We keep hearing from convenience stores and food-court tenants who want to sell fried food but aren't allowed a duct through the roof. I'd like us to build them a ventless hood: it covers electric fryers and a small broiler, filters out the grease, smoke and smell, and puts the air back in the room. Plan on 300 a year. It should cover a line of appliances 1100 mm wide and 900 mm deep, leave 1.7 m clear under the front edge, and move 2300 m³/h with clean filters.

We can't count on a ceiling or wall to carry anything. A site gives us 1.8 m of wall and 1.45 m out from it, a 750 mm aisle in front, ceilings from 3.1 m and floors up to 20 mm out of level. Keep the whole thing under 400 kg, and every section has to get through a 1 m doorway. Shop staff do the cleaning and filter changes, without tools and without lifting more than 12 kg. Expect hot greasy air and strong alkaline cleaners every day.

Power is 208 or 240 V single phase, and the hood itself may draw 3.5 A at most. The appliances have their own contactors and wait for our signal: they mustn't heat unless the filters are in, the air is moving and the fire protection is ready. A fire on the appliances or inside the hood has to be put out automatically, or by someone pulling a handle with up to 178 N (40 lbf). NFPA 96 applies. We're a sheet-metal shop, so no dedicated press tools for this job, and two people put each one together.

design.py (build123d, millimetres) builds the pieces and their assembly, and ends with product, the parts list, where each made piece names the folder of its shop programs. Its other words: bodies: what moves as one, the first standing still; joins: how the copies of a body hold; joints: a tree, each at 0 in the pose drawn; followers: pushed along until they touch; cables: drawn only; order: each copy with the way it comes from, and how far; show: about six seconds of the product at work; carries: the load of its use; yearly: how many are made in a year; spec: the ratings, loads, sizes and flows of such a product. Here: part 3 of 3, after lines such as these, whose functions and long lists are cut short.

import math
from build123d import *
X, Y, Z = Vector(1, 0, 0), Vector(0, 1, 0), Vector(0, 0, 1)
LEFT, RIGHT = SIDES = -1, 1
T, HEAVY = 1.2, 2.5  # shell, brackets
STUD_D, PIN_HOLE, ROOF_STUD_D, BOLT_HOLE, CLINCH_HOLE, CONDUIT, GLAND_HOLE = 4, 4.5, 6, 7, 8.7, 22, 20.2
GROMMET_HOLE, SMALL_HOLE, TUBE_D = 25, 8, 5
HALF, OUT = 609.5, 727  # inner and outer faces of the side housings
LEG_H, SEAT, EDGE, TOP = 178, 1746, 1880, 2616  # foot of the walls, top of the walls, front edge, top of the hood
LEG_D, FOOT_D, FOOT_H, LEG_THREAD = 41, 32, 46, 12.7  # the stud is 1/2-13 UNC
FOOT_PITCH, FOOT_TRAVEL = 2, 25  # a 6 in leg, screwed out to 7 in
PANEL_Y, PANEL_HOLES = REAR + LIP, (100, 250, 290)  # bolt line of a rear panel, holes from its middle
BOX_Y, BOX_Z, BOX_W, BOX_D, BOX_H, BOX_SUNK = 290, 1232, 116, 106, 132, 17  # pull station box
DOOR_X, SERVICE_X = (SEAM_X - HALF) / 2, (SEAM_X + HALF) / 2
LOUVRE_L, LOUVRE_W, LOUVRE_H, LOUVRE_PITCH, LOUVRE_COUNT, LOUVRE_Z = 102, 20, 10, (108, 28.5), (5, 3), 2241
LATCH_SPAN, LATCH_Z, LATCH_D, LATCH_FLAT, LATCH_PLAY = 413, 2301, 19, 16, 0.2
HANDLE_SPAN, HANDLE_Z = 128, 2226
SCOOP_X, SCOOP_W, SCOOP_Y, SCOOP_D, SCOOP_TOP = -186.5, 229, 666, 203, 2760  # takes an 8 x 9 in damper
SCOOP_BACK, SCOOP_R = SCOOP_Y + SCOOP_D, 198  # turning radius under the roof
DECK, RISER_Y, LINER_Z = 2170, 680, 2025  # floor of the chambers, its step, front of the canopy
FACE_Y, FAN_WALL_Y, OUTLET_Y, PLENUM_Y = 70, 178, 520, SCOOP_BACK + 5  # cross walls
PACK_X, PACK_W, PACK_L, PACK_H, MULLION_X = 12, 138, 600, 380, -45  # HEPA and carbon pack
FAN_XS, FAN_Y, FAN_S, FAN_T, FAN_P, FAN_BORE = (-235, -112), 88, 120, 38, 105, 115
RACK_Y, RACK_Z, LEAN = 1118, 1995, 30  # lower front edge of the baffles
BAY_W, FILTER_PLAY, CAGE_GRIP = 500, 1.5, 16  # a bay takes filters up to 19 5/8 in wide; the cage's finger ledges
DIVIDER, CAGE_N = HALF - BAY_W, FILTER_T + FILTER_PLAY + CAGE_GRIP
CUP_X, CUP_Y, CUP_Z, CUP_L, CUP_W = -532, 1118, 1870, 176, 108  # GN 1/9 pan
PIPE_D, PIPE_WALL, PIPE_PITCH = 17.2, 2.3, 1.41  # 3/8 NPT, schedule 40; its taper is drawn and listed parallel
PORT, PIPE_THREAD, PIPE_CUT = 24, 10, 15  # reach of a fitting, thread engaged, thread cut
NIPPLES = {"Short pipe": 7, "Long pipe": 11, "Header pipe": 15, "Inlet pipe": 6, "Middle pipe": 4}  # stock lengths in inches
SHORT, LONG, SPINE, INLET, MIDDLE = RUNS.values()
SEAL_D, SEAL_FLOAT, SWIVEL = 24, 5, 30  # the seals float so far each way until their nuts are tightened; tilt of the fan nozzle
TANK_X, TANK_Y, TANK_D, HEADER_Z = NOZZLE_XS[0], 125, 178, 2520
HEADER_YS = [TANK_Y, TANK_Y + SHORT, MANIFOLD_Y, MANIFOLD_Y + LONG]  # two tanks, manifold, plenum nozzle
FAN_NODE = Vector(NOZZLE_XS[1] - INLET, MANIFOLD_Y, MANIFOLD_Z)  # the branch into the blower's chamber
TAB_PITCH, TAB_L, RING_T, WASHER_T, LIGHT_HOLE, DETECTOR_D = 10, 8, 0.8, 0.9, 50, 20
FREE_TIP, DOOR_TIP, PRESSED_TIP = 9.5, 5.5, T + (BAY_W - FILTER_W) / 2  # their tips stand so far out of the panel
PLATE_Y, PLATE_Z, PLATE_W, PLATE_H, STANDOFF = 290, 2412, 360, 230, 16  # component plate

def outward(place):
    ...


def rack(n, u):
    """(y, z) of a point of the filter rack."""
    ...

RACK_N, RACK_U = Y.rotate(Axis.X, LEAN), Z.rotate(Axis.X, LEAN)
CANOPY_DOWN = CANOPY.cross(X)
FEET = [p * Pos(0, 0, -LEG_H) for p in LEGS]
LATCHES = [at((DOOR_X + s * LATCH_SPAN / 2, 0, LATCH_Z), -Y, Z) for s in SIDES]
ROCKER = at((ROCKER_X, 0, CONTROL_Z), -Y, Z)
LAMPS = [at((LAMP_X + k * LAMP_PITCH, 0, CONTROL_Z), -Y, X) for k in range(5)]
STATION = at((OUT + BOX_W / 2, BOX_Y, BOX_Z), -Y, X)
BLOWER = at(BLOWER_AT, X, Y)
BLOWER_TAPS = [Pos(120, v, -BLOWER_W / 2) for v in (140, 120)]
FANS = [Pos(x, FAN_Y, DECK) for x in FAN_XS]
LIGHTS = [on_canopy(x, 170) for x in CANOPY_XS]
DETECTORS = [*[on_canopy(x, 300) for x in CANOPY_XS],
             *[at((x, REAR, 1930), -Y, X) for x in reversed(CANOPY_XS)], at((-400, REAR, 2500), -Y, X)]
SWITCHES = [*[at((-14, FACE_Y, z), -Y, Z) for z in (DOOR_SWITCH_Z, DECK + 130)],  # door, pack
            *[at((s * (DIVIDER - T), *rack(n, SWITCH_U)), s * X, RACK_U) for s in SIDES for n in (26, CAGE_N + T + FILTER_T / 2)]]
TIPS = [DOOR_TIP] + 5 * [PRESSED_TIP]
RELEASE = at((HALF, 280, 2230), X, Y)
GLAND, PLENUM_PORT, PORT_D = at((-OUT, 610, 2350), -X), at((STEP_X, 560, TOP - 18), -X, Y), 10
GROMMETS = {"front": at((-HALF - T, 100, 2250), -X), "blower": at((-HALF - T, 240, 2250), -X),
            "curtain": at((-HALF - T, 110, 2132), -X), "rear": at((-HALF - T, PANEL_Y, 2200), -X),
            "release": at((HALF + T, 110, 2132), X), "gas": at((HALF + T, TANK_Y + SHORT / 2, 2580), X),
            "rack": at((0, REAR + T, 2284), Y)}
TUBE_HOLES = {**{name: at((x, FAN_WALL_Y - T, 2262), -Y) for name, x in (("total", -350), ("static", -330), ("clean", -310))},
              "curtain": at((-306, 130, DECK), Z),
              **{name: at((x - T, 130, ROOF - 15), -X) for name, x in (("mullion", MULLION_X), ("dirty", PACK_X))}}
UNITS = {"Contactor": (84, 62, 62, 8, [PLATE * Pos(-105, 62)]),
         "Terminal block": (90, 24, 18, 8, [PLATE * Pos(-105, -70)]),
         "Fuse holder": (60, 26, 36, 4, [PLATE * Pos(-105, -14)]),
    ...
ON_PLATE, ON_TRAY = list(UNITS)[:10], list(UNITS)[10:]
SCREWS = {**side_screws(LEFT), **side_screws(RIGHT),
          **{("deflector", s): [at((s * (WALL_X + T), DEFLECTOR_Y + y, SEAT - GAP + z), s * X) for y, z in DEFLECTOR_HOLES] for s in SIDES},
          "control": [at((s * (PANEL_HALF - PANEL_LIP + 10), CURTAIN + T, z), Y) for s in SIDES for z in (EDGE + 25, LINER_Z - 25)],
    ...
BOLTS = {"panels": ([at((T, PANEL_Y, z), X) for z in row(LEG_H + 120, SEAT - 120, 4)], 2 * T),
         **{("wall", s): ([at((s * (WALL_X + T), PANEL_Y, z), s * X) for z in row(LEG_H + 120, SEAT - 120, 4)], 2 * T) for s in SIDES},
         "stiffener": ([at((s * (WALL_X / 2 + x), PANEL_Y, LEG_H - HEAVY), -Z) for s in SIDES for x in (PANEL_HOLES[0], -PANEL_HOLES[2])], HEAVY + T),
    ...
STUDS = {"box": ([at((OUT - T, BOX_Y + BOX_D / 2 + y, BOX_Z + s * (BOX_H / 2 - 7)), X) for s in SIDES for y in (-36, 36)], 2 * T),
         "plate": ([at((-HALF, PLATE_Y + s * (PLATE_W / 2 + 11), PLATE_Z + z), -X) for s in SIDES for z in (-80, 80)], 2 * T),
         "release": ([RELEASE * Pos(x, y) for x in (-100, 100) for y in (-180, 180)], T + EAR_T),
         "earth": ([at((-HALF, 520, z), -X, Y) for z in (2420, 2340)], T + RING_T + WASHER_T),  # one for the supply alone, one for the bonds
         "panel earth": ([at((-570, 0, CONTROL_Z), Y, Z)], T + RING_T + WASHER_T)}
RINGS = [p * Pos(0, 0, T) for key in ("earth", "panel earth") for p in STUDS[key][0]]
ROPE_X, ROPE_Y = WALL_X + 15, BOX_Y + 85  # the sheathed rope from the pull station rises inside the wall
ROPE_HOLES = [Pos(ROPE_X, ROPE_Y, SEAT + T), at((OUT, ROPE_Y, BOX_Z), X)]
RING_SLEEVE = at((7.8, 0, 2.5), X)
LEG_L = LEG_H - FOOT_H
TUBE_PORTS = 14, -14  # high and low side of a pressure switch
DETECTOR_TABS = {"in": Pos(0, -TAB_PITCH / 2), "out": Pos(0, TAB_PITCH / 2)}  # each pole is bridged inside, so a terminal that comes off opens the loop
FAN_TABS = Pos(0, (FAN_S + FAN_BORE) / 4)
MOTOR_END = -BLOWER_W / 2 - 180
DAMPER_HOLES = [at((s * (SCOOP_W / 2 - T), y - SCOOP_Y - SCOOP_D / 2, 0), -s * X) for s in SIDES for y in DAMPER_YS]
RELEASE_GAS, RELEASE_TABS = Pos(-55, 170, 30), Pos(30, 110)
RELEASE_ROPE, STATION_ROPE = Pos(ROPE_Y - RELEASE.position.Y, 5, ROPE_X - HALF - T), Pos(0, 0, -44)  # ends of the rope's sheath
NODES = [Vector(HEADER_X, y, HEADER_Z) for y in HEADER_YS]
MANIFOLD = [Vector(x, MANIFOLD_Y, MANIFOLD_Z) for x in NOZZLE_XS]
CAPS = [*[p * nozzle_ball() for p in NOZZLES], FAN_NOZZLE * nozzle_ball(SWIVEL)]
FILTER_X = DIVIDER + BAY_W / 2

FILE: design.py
# Pieces

SHEETS = ["Left wall", "Right wall", "Left wall cover", "Right wall cover", "Wall stiffener", "Wall head", "Wall sole", "Leg angle",
          "Rear panel", "Bottom stiffener", "Left corner bracket", "Right corner bracket", "Deflector", "Deflector cap", "Pull box",
          "Pull box back", "Left housing", "Right housing", "Left housing nose", "Right housing nose", "Housing end",
          "Left housing cover", "Right housing cover", "Electrical cover", "Rear liner", "Back cover", "Deck", "Canopy", "Trough",
          "Retainer", "Cage rail", "Divider", "Cup holder", "Plenum wall", "Outlet wall",
          "Tank wall", "Pack guide", "Tank saddle", "Tank clamp", "Wall stop", "Door guide", "Front rail", "Door cleat", "Roof", "Raised roof",
          "Roof hatch", "Fan wall", "Left duct side", "Right duct side", "Duct floor", "Scoop cheek", "Scoop front", "Scoop back",
          "Scoop angle", "Control panel", "Grille panel", "Louvred door", "Service door", "Cage", "Component plate", "Switch tray",
          "Deck stiffener", "Pipe hanger", "Door striker", "Gutter", "Switch box", "Switch box lid", "Rack angle", "Upper pack guide"]
STAINLESS, BRUSHED = "stainless steel 304", "brushed stainless steel"


def made(name, material=STAINLESS, finish=BRUSHED, **more):
    return {name: {"folder": name.lower().replace(" ", "_"), "material": material, "finish": finish, **more}}


def bought(what, material, finish, grams, *threads, **more):
    return {"bought": what, "material": material, "finish": finish, "grams": grams, **({"threads": threads} if threads else {}), **more}


def thread(male, d, pitch, start, end, way=Z, origin=Vector()):
    return {"male": male, "d": d, "pitch": pitch, "from": origin + way * start, "to": origin + way * end}


def port_threads(*ways):
    return [thread(False, PIPE_D, PIPE_PITCH, PORT - PIPE_THREAD - 1, PORT, way) for way in ways]


def nipple(inches):
    ends = [thread(True, PIPE_D, PIPE_PITCH, z, z + PIPE_CUT) for z in (0, 25.4 * inches - PIPE_CUT)]
    return bought(f"pipe nipple 3/8 NPT x {inches} in, schedule 40, stainless, ASTM A733", STAINLESS, "stainless steel", round(21.5 * inches), *ends)


MAINS = "208/240 V"
LEG_UNIT = "adjustable equipment leg 6 in, stainless, 1/2-13 stud, 900 kg"
STATION_UNIT = "stainless remote manual pull station for wire rope, with sprung ring"
ROCKER_UNIT = "lit rocker switch 42 x 25, cut-out 36.8 x 21.1, 2-pole, 10 A, 250 V"
LATCH_UNIT = "stainless slotted quarter-turn cam latch, 19 mm barrel, cam 38, with detent"
PACK_UNIT = "HEPA and carbon filter pack 600 x 380 x 138 with wedge shoe and gasket, soft foam 8 mm under a slip film"
BLOWER_UNIT = f"centrifugal blower 240 x 190, 2550 m3/h, with pitot and static taps and 8 mm foam gasket, motor {MAINS} 560 W with run capacitor and thermal cut-out"
FAN_UNIT = f"tube-axial fan with finger guard, tab terminals and earth tab, 120 square, 38 deep, {MAINS} 20 W, 160 m3/h"
LIGHT_UNIT = "sealed LED floodlight 12 V 10 W with stainless body and lock nut"
DETECTOR_UNIT = "four-wire heat detector probe, normally open, 120 V, 107 C (canopy) or 135 C (rear liner), with sealing adapter"
SWITCH_UNIT = "sealed snap-in interlock switch with cone plunger, normally open, closes after 1 mm, 10 A 250 V, 125 C"
GLAND_UNIT = "nylon cord grip with lock nut, M20 x 1.5, for an 11 mm supply cable"
PORT_UNIT = "capped bulkhead elbow for a manometer, M10 x 1, with lock nut"
SEAL_UNIT = "compression bulkhead seal for 3/8 pipe, with gasketed 48 mm flange and flanged nut"
NUT_M6 = bought("serrated flange nut M6, stainless A2, DIN 6923", STAINLESS, "stainless steel", 3.8, thread(False, 6, 1, 0, 6))

PIECES = {
    **{name: entry for sheet in SHEETS for name, entry in made(sheet).items()},
    **made("Badge"),
    **made("Drain tube"),
    **{name: nipple(inches) for name, inches in NIPPLES.items()},
    "Weld nut": bought("hexagon weld nut 1/2-13, stainless", STAINLESS, "stainless steel", 15, thread(False, LEG_THREAD, 1.954, 0, 10)),
    "Leg": bought(LEG_UNIT, STAINLESS, BRUSHED, 420, thread(True, LEG_THREAD, 1.954, 0, 22), thread(False, FOOT_D, FOOT_PITCH, -LEG_L, -55)),
    "Foot": bought(LEG_UNIT, STAINLESS, BRUSHED, 200, thread(True, FOOT_D, FOOT_PITCH, 16, 91)),
    "Pull station": bought(STATION_UNIT, STAINLESS, "red paint", 500),
    "Pull ring": bought(STATION_UNIT, STAINLESS, "stainless steel", 200),
    "Fire damper": bought("curtain fire damper 8 x 9 in, sprung, fusible link 100 C", "galvanised steel DX51D", "zinc steel", 1500,
                          *[thread(False, 4, 0.7, 0, 6, outward(p), p.position) for p in DAMPER_HOLES]),
    "Power switch": bought(ROCKER_UNIT, "PA6", "black plastic", 14),
    "Rocker": bought(ROCKER_UNIT, "PC", "green plastic", 4),
    "Indicator lamp": bought("snap-in indicator lamp, oval lens, LED 240 V 0.5 W", "PC", "amber plastic", 8),
    "Latch barrel": bought(LATCH_UNIT, STAINLESS, "stainless steel", 24, thread(True, LATCH_D, 1, 0, -16)),
    "Latch plug": bought(LATCH_UNIT, STAINLESS, "stainless steel", 27),
    "Latch cam": bought(LATCH_UNIT, STAINLESS, "stainless steel", 10),
    "Latch nut": bought(LATCH_UNIT, STAINLESS, "stainless steel", 3, thread(False, LATCH_D, 1, 0, 3)),
    "Handle": bought("bow handle, 128 mm centres, M4", STAINLESS, BRUSHED, 110,
                     *[thread(False, 4, 0.7, 0, 8, origin=X * s * HANDLE_SPAN / 2) for s in SIDES]),
    "Machine screw": {"bought": "ISO7045 M4x8", "finish": "stainless steel"},
    "Baffle filter": bought("baffle grease filter 16 x 20 x 2 in, stainless", STAINLESS, "stainless steel", 2300),
    "Prefilter": bought("pleated pre-filter 14 x 20 x 2 in", "glass fibre", "white", 350),
    "Filter pack": bought(PACK_UNIT, "galvanised steel, glass fibre and carbon", "zinc steel", 9000),
    "Pack gasket": bought(PACK_UNIT, "foam", "black", 30),
    "Grease cup": bought("gastronorm pan GN 1/9, 65 deep", STAINLESS, "stainless steel", 190),
    "Blower scroll": bought(BLOWER_UNIT, "galvanised steel DX51D", "zinc steel", 4200),
    "Blower motor": bought(BLOWER_UNIT, "steel and copper", "dark grey paint", 8000),
    "Blower wheel": bought(BLOWER_UNIT, "galvanised steel DX51D", "zinc steel", 1900),
    "Blower gasket": bought(BLOWER_UNIT, "foam", "black", 10),
    "Blower bolt": bought("serrated hex flange bolt M6 x 16, stainless A2", STAINLESS, "stainless steel", 8.2, thread(True, 6, 1, -1, -16)),
    "Fan frame": bought(FAN_UNIT, "die-cast aluminium", "black paint", 341),
    "Fan rotor": bought(FAN_UNIT, "steel hub with pa6 blades", "dark grey plastic", 209),
    "Fan screw": {"bought": "TAPPING 4.2x45"},
    "Light": bought(LIGHT_UNIT, "stainless steel and glass", "white", 200, thread(True, LIGHT_HOLE - 0.2, 1.5, 0, -15)),
    "Light nut": bought(LIGHT_UNIT, STAINLESS, "stainless steel", 38, thread(False, LIGHT_HOLE - 0.2, 1.5, 0, 5)),
    "Heat detector": bought(DETECTOR_UNIT, STAINLESS, "stainless steel", 130, thread(True, DETECTOR_D, 1.5, 0, -12)),
    "Detector nut": bought(DETECTOR_UNIT, STAINLESS, "stainless steel", 10, thread(False, DETECTOR_D, 1.5, 0, 5)),
    "Interlock switch": bought(SWITCH_UNIT, "PBT-GF30 V0", "black plastic", 12),
    "Interlock plunger": bought(SWITCH_UNIT, "PBT-GF30 V0", "white plastic", 1),
    "Contactor": bought(f"contactor, 3 poles 40 A, coil {MAINS}", "bakelite and copper", "black plastic", 450),
    "Terminal block": bought("barrier terminal block, 8 ways, 30 A 600 V", "bakelite and brass", "black plastic", 90),
    "Fuse holder": bought("two-pole fuse holder with two slow fuses 6.3 A 250 V", "PBT-GF30 V0", "black plastic", 60),
    "Fire fuse holder": bought("two-pole fuse holder with two slow fuses 1 A 250 V", "PBT-GF30 V0", "black plastic", 60),
    "Motor relay": bought(f"relay, 1 pole 30 A, rated for 2 hp at 240 V, coil {MAINS}", "PBT-GF30 V0", "black plastic", 60),
    "Lighting transformer": bought(f"transformer {MAINS} to 12 V, tapped primary, 40 VA, with thermal fuse", "steel and copper", "dark grey paint", 750),
    "Detection transformer": bought(f"transformer {MAINS} to 120 V, tapped primary, 40 VA, with thermal fuse", "steel and copper", "dark grey paint", 750),
    "Alarm relay": bought(f"relay, 1 pole 30 A, coil {MAINS}", "PBT-GF30 V0", "black plastic", 60),
    "End of line relay": bought("relay, 1 pole 30 A, coil 120 V", "PBT-GF30 V0", "black plastic", 60),
    "Airflow relay": bought(f"relay, 1 pole 30 A, coil {MAINS}", "PBT-GF30 V0", "black plastic", 60),
    "Pressure switch": bought("differential air pressure switch, adjustable 10 to 600 Pa, changeover, 5 A 250 V", "PBT-GF30 V0", "grey plastic", 70),
    "Delay relay": bought(f"interval timer relay 20 s, {MAINS} 20 A", "PBT-GF30 V0", "black plastic", 70),
    "Buzzer": bought(f"buzzer {MAINS}", "PBT-GF30 V0", "black plastic", 30),
    "Ring terminal": bought("insulated ring terminal for an M4 stud, 16 to 12 AWG (1.3 to 3.3 mm2)", "copper, tinned", "tin", 0.8),
    "Lock washer": bought("toothed lock washer M4, stainless A2", STAINLESS, "stainless steel", 0.2),
    "Grommet": bought("silicone grommet for a 25 mm hole, bore 19, 1.2 mm panel", "silicone", "black rubber", 3, flexible=True),
    "Small grommet": bought("silicone grommet for an 8 mm hole, bore 5, 1.2 mm panel", "silicone", "black rubber", 0.5, flexible=True),
    "Plenum port": bought(PORT_UNIT, "brass", "nickel-plated", 25, thread(True, PORT_D, 1, 0, -8)),
    "Port nut": bought(PORT_UNIT, "brass", "nickel-plated", 3, thread(False, PORT_D, 1, 0, 4)),
    "Cable gland": bought(GLAND_UNIT, "PA6", "light grey", 13, thread(True, 20, 1.5, 0, -8)),
    "Gland nut": bought(GLAND_UNIT, "PA6", "light grey", 2, thread(False, 20, 1.5, 0, 6)),
    "Agent tank": bought("wet chemical tank 1.5 gal, with dip tube, burst disc and union outlet 3/8 NPT", STAINLESS, "stainless steel", 3900, *port_threads(X)),
    "Release": bought("regulated release with 120 V solenoid, three 21 A switches and gas cartridge", "steel", "zinc steel", 6000),
    "Tee": bought("pipe tee 3/8 NPT, stainless", STAINLESS, "stainless steel", 110, *port_threads(X, -X, Z)),
    "Elbow": bought("pipe elbow 3/8 NPT, stainless", STAINLESS, "stainless steel", 80, *port_threads(X, Z)),
    "Nozzle": bought("wet chemical nozzle with swivel adapter, 3/8 NPT", "brass", "chrome", 110, *port_threads(Z)),
    "Fan nozzle": bought("wide-angle wet chemical nozzle with swivel adapter, 3/8 NPT", "brass", "chrome", 110, *port_threads(Z)),
    "Nozzle cap": bought("silicone blow-off cap with strap, for a 16 mm nozzle tip", "silicone", "red rubber", 2),
    "Bulkhead seal": bought(SEAL_UNIT, "brass", "chrome", 150, thread(True, SEAL_D, 1.5, 0, -12)),
    "Seal nut": bought(SEAL_UNIT, "brass", "chrome", 45, thread(False, SEAL_D, 1.5, 0, 8)),
    "Screw": {"bought": "TAPPING 4.2x9.5", "finish": "stainless steel"},
    "Bolt": bought("hex flange bolt M6 x 16, stainless A2, DIN 6921", STAINLESS, "stainless steel", 8.2, thread(True, 6, 1, -1, -16)),
    "Nut": NUT_M6,
    "Scoop nut": NUT_M6,
    "Clinch nut": {"bought": "CLINCH M6", "finish": "stainless steel"},  # nuts and studs are of the hardened stainless grade that clinches in 304
    "Stud": {"bought": "STUD M4x10", "finish": "stainless steel"},
    "Grille pin": {"bought": "STUD M4x10", "finish": "stainless steel"},
    "Stud nut": bought("serrated flange nut M4, stainless A2", STAINLESS, "stainless steel", 1.5, thread(False, STUD_D, 0.7, 0, 4.6)),
    "Roof stud": {"bought": "STUD M6x30", "finish": "stainless steel"},
}


def each(name, count, first=1):
    return [f"{name}-{k}" for k in range(first, first + count)]


def numbered(name, groups):
    """The copies' names, by group."""
    names = iter(each(name, sum(map(len, groups.values()))))
    return {key: [next(names) for _ in places] for key, places in groups.items()}


SCREW_NAMES = numbered("Screw", SCREWS)
BOLT_NAMES, NUT_NAMES = (numbered(name, {key: v[0] for key, v in BOLTS.items()}) for name in ("Bolt", "Nut"))
STUD_NAMES, STUD_NUT_NAMES = (numbered(name, {key: v[0] for key, v in STUDS.items()}) for name in ("Stud", "Stud nut"))
GROMMET_NAMES = dict(zip([*GROMMETS, "rope"], each("Grommet", len(GROMMETS) + 1)))
SMALL_NAMES = dict(zip([*TUBE_HOLES, "rope"], each("Small grommet", len(TUBE_HOLES) + 1)))
HAND, COPY = {LEFT: "Left", RIGHT: "Right"}, {LEFT: 1, RIGHT: 2}
HOUSINGS = ["Left housing-1", "Right housing-1"]


# Joins: laps are spot welded, edges TIG welded, and the seams of the grease path are continuous

WELDS = {**{f"{HAND[s]} wall-1": [f"{name}-{COPY[s]}" for name in ("Wall stiffener", "Wall head", "Wall sole", "Leg angle")] for s in SIDES},
         **{f"Leg angle-{k}": [f"Wall sole-{k}", f"Weld nut-{k}", f"Weld nut-{k + 2}"] for k in (1, 2)},
         "Deflector-1": ["Deflector cap-1"], "Deflector-2": ["Deflector cap-2"], "Pull box-1": ["Pull box back-1"],
         "Rear liner-1": [*HOUSINGS, "Trough-1", "Cup holder-1", "Roof-1", "Raised roof-1", "Switch box-1", "Switch box lid-1"],
         "Trough-1": [*HOUSINGS, "Divider-1", "Gutter-1"], "Gutter-1": [*HOUSINGS, "Drain tube-1"], "Switch box-1": ["Switch box lid-1", "Divider-1"],
         "Deck-1": [*HOUSINGS, "Canopy-1", "Divider-1", "Retainer-1", "Plenum wall-1", "Outlet wall-1", "Tank wall-1",
                    "Deck stiffener-1", *each("Pipe hanger", 2), "Door guide-1", "Pack guide-1"],
         "Canopy-1": HOUSINGS, "Retainer-1": [*HOUSINGS, "Cage rail-1"], "Front rail-1": ["Roof-1", "Raised roof-1"],
         "Left housing-1": ["Left housing nose-1", "Housing end-1", "Front rail-1", "Outlet wall-1", "Plenum wall-1", "Wall stop-1", "Roof-1", "Rack angle-1"],
         "Right housing-1": ["Right housing nose-1", "Housing end-2", "Front rail-1", "Tank wall-1", "Tank saddle-1", "Raised roof-1", "Rack angle-2"],
         "Plenum wall-1": ["Outlet wall-1", "Tank wall-1"],
         "Roof-1": ["Plenum wall-1", "Outlet wall-1", "Tank wall-1", "Upper pack guide-1", "Wall stop-2", "Raised roof-1"],
         "Raised roof-1": ["Tank wall-1", *each("Door cleat", 2)], "Service door-1": ["Door striker-1"], "Duct floor-1": ["Left duct side-1", "Right duct side-1"],
         **{f"Scoop cheek-{k}": ["Scoop front-1", "Scoop back-1", f"Scoop angle-{k}"] for k in (1, 2)}}
PRESSED = {"Right wall cover-1": STUD_NAMES["box"], "Left housing-1": STUD_NAMES["plate"] + STUD_NAMES["earth"],
           "Deck-1": each("Clinch nut", 4), "Grille panel-1": each("Grille pin", 2),
           "Right housing-1": STUD_NAMES["release"], "Control panel-1": STUD_NAMES["panel earth"], "Roof-1": each("Roof stud", 4),
           **{nozzle: [f"Nozzle cap-{k}"] for k, nozzle in enumerate([*each("Nozzle", 5), "Fan nozzle-1"], 1)}}
SNAPPED = {"Control panel-1": ["Power switch-1", *each("Indicator lamp", 5)], "Plenum wall-1": [*each("Interlock switch", 2), SMALL_NAMES["dirty"]],
           "Switch box-1": each("Interlock switch", 4, 3), "Left housing-1": each("Grommet", 4), "Right wall cover-1": [GROMMET_NAMES["rope"]],
           "Right housing-1": [GROMMET_NAMES["release"], GROMMET_NAMES["gas"], SMALL_NAMES["rope"]], "Rear liner-1": [GROMMET_NAMES["rack"]],
           "Deck-1": [SMALL_NAMES["curtain"]], "Fan wall-1": [SMALL_NAMES[name] for name in ("total", "static", "clean", "mullion")]}
GLUED = {"Control panel-1": ["Badge-1"]}  # self-adhesive
JOINS = [[a, b, how] for how, pairs in (("weld", WELDS), ("press", PRESSED), ("snap", SNAPPED), ("glue", GLUED)) for a in pairs for b in pairs[a]]
JOINS += [[f"{a}-{k}", b.format(k), "rests"] for k in (1, 2) for a, b in (
    ("Baffle filter", "Trough-1"), ("Baffle filter", "Deck-1"), ("Cage", "Trough-1"), ("Cage", "Cage rail-1"), ("Prefilter", "Cage-{}"))]


# Wiring. A zone is the plane that its wires run in (normal, level) and the way from it into the left housing.

def gate(name, *reach):
    return [GROMMETS[name].position + outward(GROMMETS[name]) * r for r in reach]


LOOM = 94  # from a housing's inner wall to its wires
ZONES = {"left": (-X, HALF + T + LOOM, []),
         "earth": (Y, 560, [Vector(-HALF - T - LOOM, 560, PLATE_Z - 30)]),
         "front": (Z, GROMMETS["front"].position.Z, gate("front", -25, LOOM)),
         "blower": (-X, HALF - 50, gate("blower", -50, LOOM)),
         "mullion": (Z, DECK + 25, [Vector(x, FAN_WALL_Y + 22, DECK + 25) for x in (-20, 50 - HALF)] + gate("blower", -50, LOOM)),
         "curtain": (Z, GROMMETS["curtain"].position.Z, gate("curtain", -25, LOOM)),
         "right": (X, OUT - 10, gate("release", 106, -25) + gate("curtain", -25, LOOM)),
         "rear": (Y, PANEL_Y + 14, gate("rear", -25, LOOM)),
         "rack": (X, 0, gate("rack", -20, 25) + gate("rear", -25, LOOM))}
PRESSURE = ["Airflow", "Curtain", "Pack load", "Prefilter load"]  # terminals: common, normally open, normally closed
DEVICES = {  # zone, place, height of the terminals' face, number of terminals
    **{name: ("left" if name in ON_PLATE else "front", v[4][0], v[2], v[3]) for name, v in UNITS.items()},
    **{name: ("front", p, *UNITS["Pressure switch"][2:4]) for name, p in zip(PRESSURE, UNITS["Pressure switch"][4])},
    **{f"Switch {k}": (zone, p, -24, 2) for k, (zone, p) in enumerate(zip(2 * ["mullion"] + 4 * ["rack"], SWITCHES))},
    **{f"Detector {way} {k}": ("curtain" if k < 3 else "rear", p * pair, -12, 2) for k, p in enumerate(DETECTORS) for way, pair in DETECTOR_TABS.items()},
    **{f"Lamp {k}": ("curtain", p, -24, 2) for k, p in enumerate(LAMPS)},
    **{f"Light {k}": ("curtain", p, -30, 2) for k, p in enumerate(LIGHTS)},
    **{f"Fan {k}": ("front", p * FAN_TABS, FAN_T, 3) for k, p in enumerate(FANS)},
    **{f"Earth {k}": (zone, p * RING_SLEEVE * Pos(0, 0, -TAB_L), 0, 1) for k, (zone, p) in enumerate(zip(("earth", "earth", "curtain"), RINGS))},
    "Rocker": ("curtain", ROCKER, -20, 4), "Motor": ("blower", BLOWER, MOTOR_END, 3),
    "Release": ("right", RELEASE * Pos(0, 0, T) * RELEASE_TABS, 90, 8),  # in pairs: solenoid, a switch that opens on firing, one that closes, one that opens
    "Supply": ("left", GLAND, -1, 1)}


def chain(name, count, pin):
    return [(f"{name} {k}", pin) for k in range(count)]


# As wired for 240 V. On 208 V each transformer's black lead moves to its tap; the terminal that is left over is capped
NETS = [  # colour, then the terminals that one conductor links in turn
    ("green", ("Supply", 0), ("Earth 0", 0)), ("green", ("Earth 1", 0), ("Motor", 2), *chain("Fan", 2, 2), ("Earth 2", 0)),
    *[(colour, ("Supply", 0), ("Terminal block", k), ("Fuse holder", k), ("Fire fuse holder", k)) for k, colour in enumerate(("black", "red"))],
    # Detection and alarm have fuses of their own and are never switched off; the fired release keeps the alarm on
    ("black", ("Fire fuse holder", 2), ("Detection transformer", 0), ("Release", 4)), ("orange", ("Release", 5), ("Alarm relay", 1), ("Buzzer", 1)),
    ("red", ("Fire fuse holder", 3), ("Detection transformer", 1), ("Alarm relay", 0), ("Buzzer", 0)),
    # All else is fed through the release, so firing stops blower, curtain fans and appliances
    ("black", ("Fuse holder", 2), ("Contactor", 0), ("Release", 2)), ("black", ("Release", 3), ("Rocker", 0)),
    ("red", ("Fuse holder", 3), ("Contactor", 1), ("Rocker", 1)),
    ("black", ("Rocker", 2), ("Switch 0", 0)),  # through the door switch
    ("black", ("Switch 0", 1), *chain("Fan", 2, 1), ("Prefilter load", 0), ("Pack load", 0), ("Curtain", 0), ("Delay relay", 0),
     ("Motor relay", 2), ("Airflow relay", 2), ("Lighting transformer", 0)),
    ("red", ("Rocker", 3), *chain("Lamp", 5, 0), ("Lighting transformer", 1), ("Motor relay", 0), ("Airflow relay", 0), ("Delay relay", 1),
     *chain("Fan", 2, 0), ("Motor", 0), ("Switch 1", 0)),
    # Both switches feed two coils only: the contactor's, and that of the airflow relay, which holds the run line once
    # the delay relay lets go. The delay relay itself never reaches the contactor
    ("blue", ("Curtain", 1), ("Airflow", 0)), ("blue", ("Airflow", 1), ("Airflow relay", 1), ("Contactor", 7)),
    ("blue", ("Airflow relay", 3), ("Delay relay", 2), ("Motor relay", 1)), ("blue", ("Motor relay", 3), ("Motor", 1)),
    *[("yellow", (f"Switch {k}", 1), (f"Switch {k + 1}", 0)) for k in range(1, 5)],  # five filter switches in series
    ("yellow", ("Switch 5", 1), ("End of line relay", 2), ("Lamp 0", 1)),
    ("yellow", ("End of line relay", 3), ("Contactor", 6)),
    *[("orange", source, (f"Lamp {k}", 1)) for k, source in enumerate([("Prefilter load", 1), ("Pack load", 1), ("Curtain", 2), ("Airflow", 2)], 1)],
    *[("brown", ("Contactor", pin), ("Terminal block", way)) for pin, way in ((3, 2), (4, 3), (5, 4), (2, 5))],  # appliance cut-off
    *[("brown", ("Alarm relay", 2 + k), ("Terminal block", 6 + k)) for k in (0, 1)],  # building alarm
    *[("white", ("Lighting transformer", 2 + k), *chain("Light", 3, k)) for k in (0, 1)],
    ("grey", ("Detection transformer", 2), ("Release", 6)), ("grey", ("Release", 7), ("Release", 0)),  # detector loop; firing cuts off the solenoid
    *[("grey", *ends) for k, source in enumerate([("Release", 1), ("Detection transformer", 3)])
      for ends in zip([source, *chain("Detector out", len(DETECTORS), k)], [*chain("Detector in", len(DETECTORS), k), ("End of line relay", k)])]]


def lead(device, pin):
    """From a terminal's tip to the plane of its zone, and the way on from there."""
    zone, place, z, count = DEVICES[device]
    normal, level, way = ZONES[zone]
    tip, clear = ((place * Pos((pin - (count - 1) / 2) * TAB_PITCH, 0, z + math.copysign(h, z))).position for h in (TAB_L, TAB_L + 7))
    return [tip, clear, clear + normal * (level - clear.dot(normal))], way


def route(a, b):
    (start, out), (end, back) = lead(*a), lead(*b)
    shared = [p for p in out if p in back]
    middle = [p for p in out if p not in shared] + shared[:1] * (out != back) + [p for p in reversed(back) if p not in shared]
    return start + middle + end[::-1]


def cable(d, finish, points, bend=4):
    """Straight runs with a bend at each point."""
    points = [p for k, p in enumerate(points) if k in (0, len(points) - 1) or (p - points[k - 1]).length > 6]
    through = []
    for k, (a, b) in enumerate(zip(points, points[1:])):
        way, bent = (b - a).normalized(), (k > 0, k < len(points) - 2)
        cut = min(bend, (b - a).length / max(sum(bent), 1) - 1)
        through += [["frame", a + way * cut * bent[0], way], ["frame", b - way * cut * bent[1], way]]
    return {"d": d, "finish": finish, "through": through}

def sensing_tube(switch, side, hole, *onward):
    """From the high (0) or low (1) side of a pressure switch through a hole."""
    _, place, height, _ = DEVICES[switch]
    port = (place * Pos(0, TUBE_PORTS[side], height + TAB_L)).position
    near, far = ((TUBE_HOLES[hole] * Pos(0, 0, z)).position for z in (50 if hole != "dirty" else 80, -25))
    level = TUBE_HOLES["total"].position.Z
    return cable(TUBE_D - 0.2, "clear", [port, Vector(port.X, port.Y, level), Vector(near.X, near.Y, level), near, far, *onward], 12)


def to_tap(hole, tap):
    end, corner = ((BLOWER * tap * Pos(0, 0, z)).position for z in (-10, -30))
    return hole, Vector(TUBE_HOLES[hole].position.X, FAN_WALL_Y + 24, end.Z), corner, end


# Airflow is set to open at 75 % of the flow with clean filters, as NFPA 96 asks; a side without a tube reads the room
TUBES = [("Airflow", 0, *to_tap("total", BLOWER_TAPS[0])), ("Airflow", 1, *to_tap("static", BLOWER_TAPS[1])), ("Curtain", 0, "curtain"),
         ("Pack load", 0, "dirty"), ("Pack load", 1, "clean"), ("Prefilter load", 1, "dirty")]  # the two to the plenum meet in a tee
GAS_OUT, GAS_GATE = (RELEASE * Pos(0, 0, T) * RELEASE_GAS).position, GROMMETS["gas"].position
HOSE_BEND, VALVE_TOP = 40, HEADER_Z + 32  # the gas hose forks at a tee and arches over each tank's valve
SHEATH = cable(5, "black plastic", [(STATION * STATION_ROPE).position, Vector(OUT + BOX_W / 2, ROPE_Y, BOX_Z), Vector(ROPE_X, ROPE_Y, BOX_Z),
                                    (RELEASE * Pos(0, 0, T) * RELEASE_ROPE).position], 40)  # crimped into a ferrule at each end
ROPE = {"d": 1.6, "finish": "stainless steel",  # runs on inside the sheath
        "through": [["ring", (STATION * Pos(0, 0, -28)).position, Y], ["frame", (STATION * STATION_ROPE).position, Y]]}
# The wires are 1.5 mm2 (the supply's 12 AWG), good to 150 C, tied in looms, and end in insulated push-on terminals, of which none is drawn
CABLES = [*[cable(2.5, f"{colour} plastic", route(a, b)) for colour, *stops in NETS for a, b in zip(stops, stops[1:])],
          cable(11, "black rubber", [(GLAND * Pos(0, 0, z)).position for z in (70, -9)]),  # supply
          *[sensing_tube(*tube) for tube in TUBES],
          *[cable(8, "black rubber", [GAS_OUT, Vector(GAS_OUT.X, GAS_OUT.Y, GAS_GATE.Z), GAS_GATE - X * 60,
                                      Vector(TANK_X, y, VALVE_TOP + HOSE_BEND + 2), Vector(TANK_X, y, VALVE_TOP)], HOSE_BEND) for y in HEADER_YS[:2]],
          SHEATH, ROPE]


# Order of assembly

def put(names, *moves, **more):
    """moves lead from the copies' place outward."""
    return {"put": [names] if isinstance(names, str) else names, **({"path": moves} if moves else {}), **more}


def group(name, steps, *moves):
    return [{"group": name, "steps": steps}, put(f"@{name}", *moves)]


def screw_in(*keys):
    return [put(SCREW_NAMES[key], outward(SCREWS[key][0]) * 20) for key in keys]


def bolt_up(*keys, then=()):
    steps = []
    for key in keys:
        way = outward(BOLTS[key][0][0])
        steps += [put(BOLT_NAMES[key], way * (40 if then else 18), *then), put(NUT_NAMES[key], way * (-25 if then else -16), *then)]
    return steps


def press_in(key):
    return put(STUD_NAMES[key], outward(STUDS[key][0][0]) * -20)


def nuts_on(key):
    return put(STUD_NUT_NAMES[key], outward(STUDS[key][0][0]) * 15)


def wall_steps(s):
    k = COPY[s]
    sole = [put(f"Leg angle-{k}"), put([f"Weld nut-{k}", f"Weld nut-{k + 2}"], Z * 60), put(f"Wall sole-{k}", Z * -60)]
    wall = [put(f"{HAND[s]} wall-1"), *group(f"{HAND[s]} sole", sole, Z * -60), put(f"Wall head-{k}", Z * 40), put(f"Wall stiffener-{k}", X * s * 70)]
    deflector = [put(f"Deflector-{k}"), put(f"Deflector cap-{k}", Y * -30)]
    return [*group(f"{HAND[s]} side", wall, X * s * 100), *bolt_up(("wall", s)),
            *group(f"{HAND[s]} deflector", deflector, Y * -1100), *screw_in(("deflector", s))]


BASE_STEPS = [put("Rear panel-1"), put("Rear panel-2", X * 100), *bolt_up("panels"), *wall_steps(LEFT), *wall_steps(RIGHT),
              put(["Bottom stiffener-1", "Left corner bracket-1", "Right corner bracket-1"], Z * -50), *bolt_up("stiffener", "brackets", "bracket arms"),
              *[put([f"Leg-{k}", f"Foot-{k}"], Z * -60) for k in range(1, 5)]]


def housing_steps(s, *studs):
    return [put(f"{HAND[s]} housing-1"), *map(press_in, studs), put(f"{HAND[s]} housing nose-1", Y * -200), put(f"Housing end-{COPY[s]}", Y * 40),
            put(f"Rack angle-{COPY[s]}", X * s * -40)]


DECK_STEPS = [put("Deck-1"), put(each("Clinch nut", 4), Z * -20), put("Deck stiffener-1", Z * -30), put(each("Pipe hanger", 2), Z * -60)]
DIVIDER_STEPS = [put("Switch box-1"), put("Switch box lid-1", RACK_U * 80), put("Divider-1", RACK_N * -150)]
# The sheets stand in the left housing's slots, and the right housing goes onto their other tabs
SHELL_STEPS = [*housing_steps(LEFT, "plate", "earth"), put("Rear liner-1", X * 100),
               *group("trough", [put("Trough-1"), put("Gutter-1", Z * -50), put("Drain tube-1", Z * -50)], X * 1300), put("Cup holder-1", Y * -1300),
               *group("deck", DECK_STEPS, X * 1300), put("Canopy-1", X * 1300), *group("divider", DIVIDER_STEPS, RACK_U * 750),
               *group("retainer", [put("Retainer-1"), put("Cage rail-1", RACK_U * -50)], X * 1300),
               *group("right housing", housing_steps(RIGHT, "release"), X * 100),
               put("Plenum wall-1", Z * 500), put("Outlet wall-1", Z * 500), put("Tank wall-1", Z * 500), put("Pack guide-1", Z * 500),
               put(["Tank saddle-1", "Door guide-1"], Y * -500), put("Wall stop-1", Z * 500),
               put("Front rail-1", Z * 100),
               *group("roof", [put("Roof-1"), put(each("Roof stud", 4), Z * -40), put(["Upper pack guide-1", "Wall stop-2"], Z * -60)], Z * 100),
               put("Raised roof-1", Z * 100), put(each("Door cleat", 2), Z * -60, Y * -120)]

PIPE_TREE = [put("Elbow-1"), put("Short pipe-1", Y * 30), put("Tee-1", Y * 30), put("Header pipe-1", Y * 30), put("Tee-2", Y * 30),
             put("Long pipe-1", Y * 30), put("Elbow-2", Y * 30), put("Long pipe-2", Z * -30), put("Elbow-3", Z * -30),
             put(each("Short pipe", 4, 2), X * -30), put(each("Bulkhead seal", 4), X * -180)]
MANIFOLD_STEPS = [*[put(name, X * (-60 if "pipe" in name else -15), Z * -500)
                    for name in ("Tee-3", "Long pipe-3", "Tee-4", "Inlet pipe-1", "Tee-6", "Middle pipe-1", "Tee-5", "Long pipe-4", "Elbow-4")],
                  put(each("Short pipe", 4, 6), Z * -500), put(each("Nozzle", 4, 2), Z * -300)]
BY_RACK = Y * (RACK_Y + 38 - HEADER_YS[3]), Z * -230, Y * -200, Z * -500  # the plenum nozzle is reached through the empty filter rack
BY_BLOWER = Y * -230, X * -200, Y * -600
# The header goes in through oversize holes with its seals loose on it, and their nuts are tightened where the pipes lie
PIPE_STEPS = [*group("header", PIPE_TREE, X * 250), put(each("Seal nut", 2), X * -150, Y * -400), put("Seal nut-3", X * -150, Z * -500),
              put("Seal nut-4", X * -150, *BY_RACK), put("Nozzle-1", X * -20, *BY_RACK),
              put("Bulkhead seal-5", Y * 20, Z * -500), put("Seal nut-5", *BY_BLOWER),
              *MANIFOLD_STEPS, put("Short pipe-10", *BY_BLOWER), put("Fan nozzle-1", *BY_BLOWER),
              put("Nozzle cap-1", X * -20, *BY_RACK), put(each("Nozzle cap", 4, 2), Z * -300), put("Nozzle cap-6", outward(CAPS[5]) * -20, *BY_BLOWER),
              put("Agent tank-2", X * -21, Y * -500), put("Agent tank-1", X * -21, Y * -300), put("Tank clamp-1", Y * -400), *screw_in("tank clamp"),
              put("Release-1", X * 130), nuts_on("release")]

PLATE_STEPS = [put("Component plate-1"), put([f"{name}-1" for name in ON_PLATE], X * -80), *screw_in("plate units")]
TRAY_STEPS = [put("Switch tray-1"), put([*each("Pressure switch", 4), "Delay relay-1", "Buzzer-1"], Z * 60), *screw_in("tray units")]
FIT_OUT_STEPS = [put("Plenum port-1", X * -30), put("Port nut-1", X * 20, Z * -120, X * -120, Y * -600),
                 put(each("Heat detector", 3), CANOPY_DOWN * 400), put(each("Heat detector", 3, 4), Y * -300),
                 put("Heat detector-7", Y * -30, Z * -230, Y * -200, Z * -500),
                 put(each("Detector nut", 3), CANOPY_DOWN * -22), put(each("Detector nut", 4, 4), Y * 70),
                 put(each("Light", 3), CANOPY_DOWN * 400), put(each("Light nut", 3), CANOPY_DOWN * -40, Y * -260),
                 *[put([f"Interlock switch-{k}", f"Interlock plunger-{k}"], outward(p) * 45, *[RACK_N * -200, Z * -400] * (k > 2))
                   for k, p in enumerate(SWITCHES, 1)],
                 put(["Blower scroll-1", "Blower motor-1", "Blower wheel-1", "Blower gasket-1"], Y * -600), put(each("Blower bolt", 4), Z * 20),
                 put(SMALL_NAMES["dirty"], X * -12), put("Fan wall-1", Y * -114, X * 24, Y * -250), *screw_in("fan wall"),
                 *[put(SMALL_NAMES[key], outward(p) * 12) for key, p in {**TUBE_HOLES, "rope": ROPE_HOLES[0]}.items() if key != "dirty"],
                 *[put(GROMMET_NAMES[key], outward(p) * 12) for key, p in GROMMETS.items()],
                 *[put([f"Fan frame-{k}", f"Fan rotor-{k}"], Y * -200) for k in (1, 2)], put(each("Fan screw", 4), Z * 50),
                 *group("tray", TRAY_STEPS, X * 16, Y * -200), *screw_in("tray"),
                 *group("duct", [put("Duct floor-1"), put("Left duct side-1", X * -100), put("Right duct side-1", X * 100)], Y * -500),
                 *screw_in("duct", "test port"),
                 *group("plate", PLATE_STEPS, X * -150), nuts_on("plate"),
                 put(each("Ring terminal", 2), X * -15), put(each("Lock washer", 2), X * -15), nuts_on("earth")]

CONTROL_STEPS = [put("Control panel-1"), press_in("panel earth"), put("Badge-1", Y * -20),
                 put(each("Indicator lamp", 5), Y * -50), put(["Power switch-1", "Rocker-1"], Y * -50),
                 put("Ring terminal-3", Y * 15), put("Lock washer-3", Y * 15), nuts_on("panel earth")]
SCOOP_STEPS = [put("Scoop back-1"), put("Scoop cheek-1", X * -50), put("Scoop cheek-2", X * 50), put("Scoop front-1", Z * 250),
               put("Scoop angle-1", X * -50), put("Scoop angle-2", X * 50), put("Fire damper-1", Z * 200),
               put(each("Machine screw", 2, 3), X * -20), put(each("Machine screw", 2, 5), X * 20)]
PULL_BOX_STEPS = [put("Right wall cover-1"), press_in("box"), put(GROMMET_NAMES["rope"], X * 12),
                  *group("pull box", [put("Pull box-1"), put("Pull box back-1", Y * 120)], X * 50), nuts_on("box"),
                  put(["Pull station-1", "Pull ring-1"], Y * -60), *screw_in("station")]
LOUVRED_STEPS = [put("Louvred door-1"), *[put([f"Latch barrel-{k}", f"Latch plug-{k}"], Y * -40) for k in (1, 2)],
                 put(each("Latch nut", 2), Y * 40)]
LIFT_OFF = (Z - Y).normalized()
SWING = {"at": Vector(0, *rack(250, 330)), "axis": -X, "angle": 16}  # a baffle rises in its slot as its foot swings over the lip


def filter_steps(k):
    way_out = Y * -80, Z * -150, X * (150 if k == 1 else -150), Z * -600, Y * -1200
    return [*group(f"cage {k}", [put(f"Cage-{k}"), put(f"Prefilter-{k}", X * 520)], RACK_U * 28, RACK_N * -140, *way_out),
            put(f"Baffle filter-{k}", RACK_U.rotate(Axis.X, -SWING["angle"]) * -130, *way_out, turn=SWING)]


ORDER = [*BASE_STEPS,
         *group("hood", [*SHELL_STEPS, *PIPE_STEPS, *FIT_OUT_STEPS, *group("controls", CONTROL_STEPS, Y * -100),
                         *group("grille", [put("Grille panel-1"), put(each("Grille pin", 2), X * 20)], X * 9, Y * -100),
                         *screw_in("control", "grille")], Z * 300),
         *bolt_up(("hood", LEFT), then=[X * -50]), *bolt_up(("hood", RIGHT), then=[X * 50]), *bolt_up("hood rear", then=[Y * 60]),
         *group("scoop", SCOOP_STEPS, Z * 300), put(each("Scoop nut", 4), Z * 60),
         put("Roof hatch-1", Z * 30), put("Back cover-1", Y * 30), put("Left wall cover-1", X * -30), *group("right cover", PULL_BOX_STEPS, X * 30),
         *group("left cover", [put("Left housing cover-1"), put("Cable gland-1", X * -30), put("Gland nut-1", X * 30)], X * -30),
         put("Right housing cover-1", X * 30), put("Electrical cover-1", X * -30),
         *screw_in("hatch", "back", *[(cover, s) for cover in ("wall", "hood") for s in SIDES], "electrical cover"),
         *filter_steps(1), *filter_steps(2), put("Grease cup-1", Y * -1300), put(["Filter pack-1", "Pack gasket-1"], Y * -30, X * 3, Y * -670),
         # The cams are fitted on the door, which is hung with them turned open
         put(each("Latch cam", 2), Z * -30, Y * -100), {"group": "louvred door", "steps": LOUVRED_STEPS},
         put("@louvred door", LIFT_OFF * 60, aside=dict.fromkeys(each("Latch cam", 2), Y * 10)),
         *group("service door", [put("Service door-1"), put("Door striker-1", Y * 30), put("Handle-1", Y * -30),
                                 put(each("Machine screw", 2), Y * 30)], LIFT_OFF * 120)]


def hinge(name, place, axis, on="frame", **more):
    return {"name": name, "type": "hinge", "on": on, "moves": name, "at": place.position, "axis": axis, **more}


def slide(name, point, axis, travel, start=0, **more):
    return {"name": name, "type": "slide", "on": "frame", "moves": name, "at": point, "axis": axis, "range": [start, travel], **more}


DOOR_AWAY = 620
PLUNGERS = {f"{name} plunger": copy for name, copy in (  # and what presses each
    ("door", "Door striker-1"), ("pack", "Filter pack-1"), ("left baffle", "Baffle filter-1"), ("left prefilter", "Prefilter-1"),
    ("right baffle", "Baffle filter-2"), ("right prefilter", "Prefilter-2"))}
RUNNING = {"blower": -720, "left fan": 1080, "right fan": 1080}

product = {
    "name": "Ventless exhaust hood",
    "yearly": 300,
    "pieces": PIECES,
    "bodies": {"frame": ["Rear panel-1"], "blower": ["Blower wheel-1"], "left fan": ["Fan rotor-1"], "right fan": ["Fan rotor-2"],
               "rocker": ["Rocker-1"], "ring": ["Pull ring-1"], "cup": ["Grease cup-1"], "pack": ["Filter pack-1", "Pack gasket-1"],
               "service door": ["Service door-1", "Door striker-1", "Handle-1", *each("Machine screw", 2)],
               "louvred door": ["Louvred door-1", *each("Latch barrel", 2), *each("Latch nut", 2)],
               "left latch": ["Latch plug-1", "Latch cam-1"], "right latch": ["Latch plug-2", "Latch cam-2"],
               **{name: [f"Interlock plunger-{k}"] for k, name in enumerate(PLUNGERS, 1)},
               **{f"foot {k}": [f"Foot-{k}"] for k in range(1, 5)}},
    "joins": JOINS,
    "joints": [hinge("blower", BLOWER, X), hinge("left fan", FANS[0], Z), hinge("right fan", FANS[1], Z),
               hinge("rocker", ROCKER, X, range=[0, 16], holds_by=["Rocker-1", "Power switch-1"]),
               slide("service door", (SERVICE_X, 0, HANDLE_Z), LIFT_OFF, DOOR_AWAY, loose=True),
               slide("louvred door", (DOOR_X, 0, LOUVRE_Z), LIFT_OFF, 220, comes_out=True, holds_by="hand", after={"left latch": 90, "right latch": 90}),
               *[hinge(f"{HAND[s].lower()} latch", p, Y * -s, "louvred door", range=[0, 90], holds_by=[f"Latch plug-{COPY[s]}", f"Latch barrel-{COPY[s]}"])
                 for s, p in zip(SIDES, LATCHES)],
               slide("pack", (PACK_X + PACK_W / 2, FACE_Y, DECK), -Y, PACK_L + 20, comes_out=True, after={"service door": DOOR_AWAY}),
               slide("cup", (CUP_X, CUP_Y, CUP_Z), -Y, CUP_L, comes_out=True),
               slide("ring", STATION.position, -Y, 25, holds_by=["Pull ring-1", "Pull station-1"]),
               *[slide(name, p.position, outward(p), FREE_TIP - tip, T - tip) for name, p, tip in zip(PLUNGERS, SWITCHES, TIPS)],
               *[hinge(f"foot {k}", p, Z, type="screw", pitch=FOOT_PITCH, range=[0, 360 * FOOT_TRAVEL / FOOT_PITCH]) for k, p in enumerate(FEET, 1)]],
    "followers": [{"joint": name, "between": [f"Interlock plunger-{k}", copy], "toward": 1} for k, (name, copy) in enumerate(PLUNGERS.items(), 1)],
    "carries": [{"on": each("Agent tank", 2), "newtons": 150}],  # the agent in both tanks
    "cables": CABLES,
    "order": ORDER,
    "show": [{"move": {"service door": DOOR_AWAY}, "seconds": 0.8}, {"move": {"pack": 450}, "seconds": 0.9}, {"move": {"pack": 0}, "seconds": 0.7},
             {"move": {"service door": 0}, "seconds": 0.7}, {"move": {"rocker": 16}, "seconds": 0.4}, {"light": True, "seconds": 0.4},
             {"move": RUNNING, "seconds": 2.5, "steady": True}],
    "spec": {"volts": 240, "watts": 840,
             "size": [None, None, SCOOP_TOP], "hot": dict.fromkeys(each("Baffle filter", 2), 90),
             "loads": [{"on": "Pull ring-1", "newtons": 178, "way": -Y}],
             "flows": [{"of": "air", "bar": 0.005, "in": (FILTER_X, *rack(CAGE_N - CAGE_GRIP / 2, 160)), "out": (SCOOP_X, SCOOP_BACK - 80, TOP + 60)},
                       *[{"of": "water", "bar": 7.6, "in": NODES[0] - X * (SHORT - PORT), "out": node + way * (SHORT - PORT)}
                         for node, way in ((MANIFOLD[3], -Z), (FAN_NODE, -Y))]]},
}
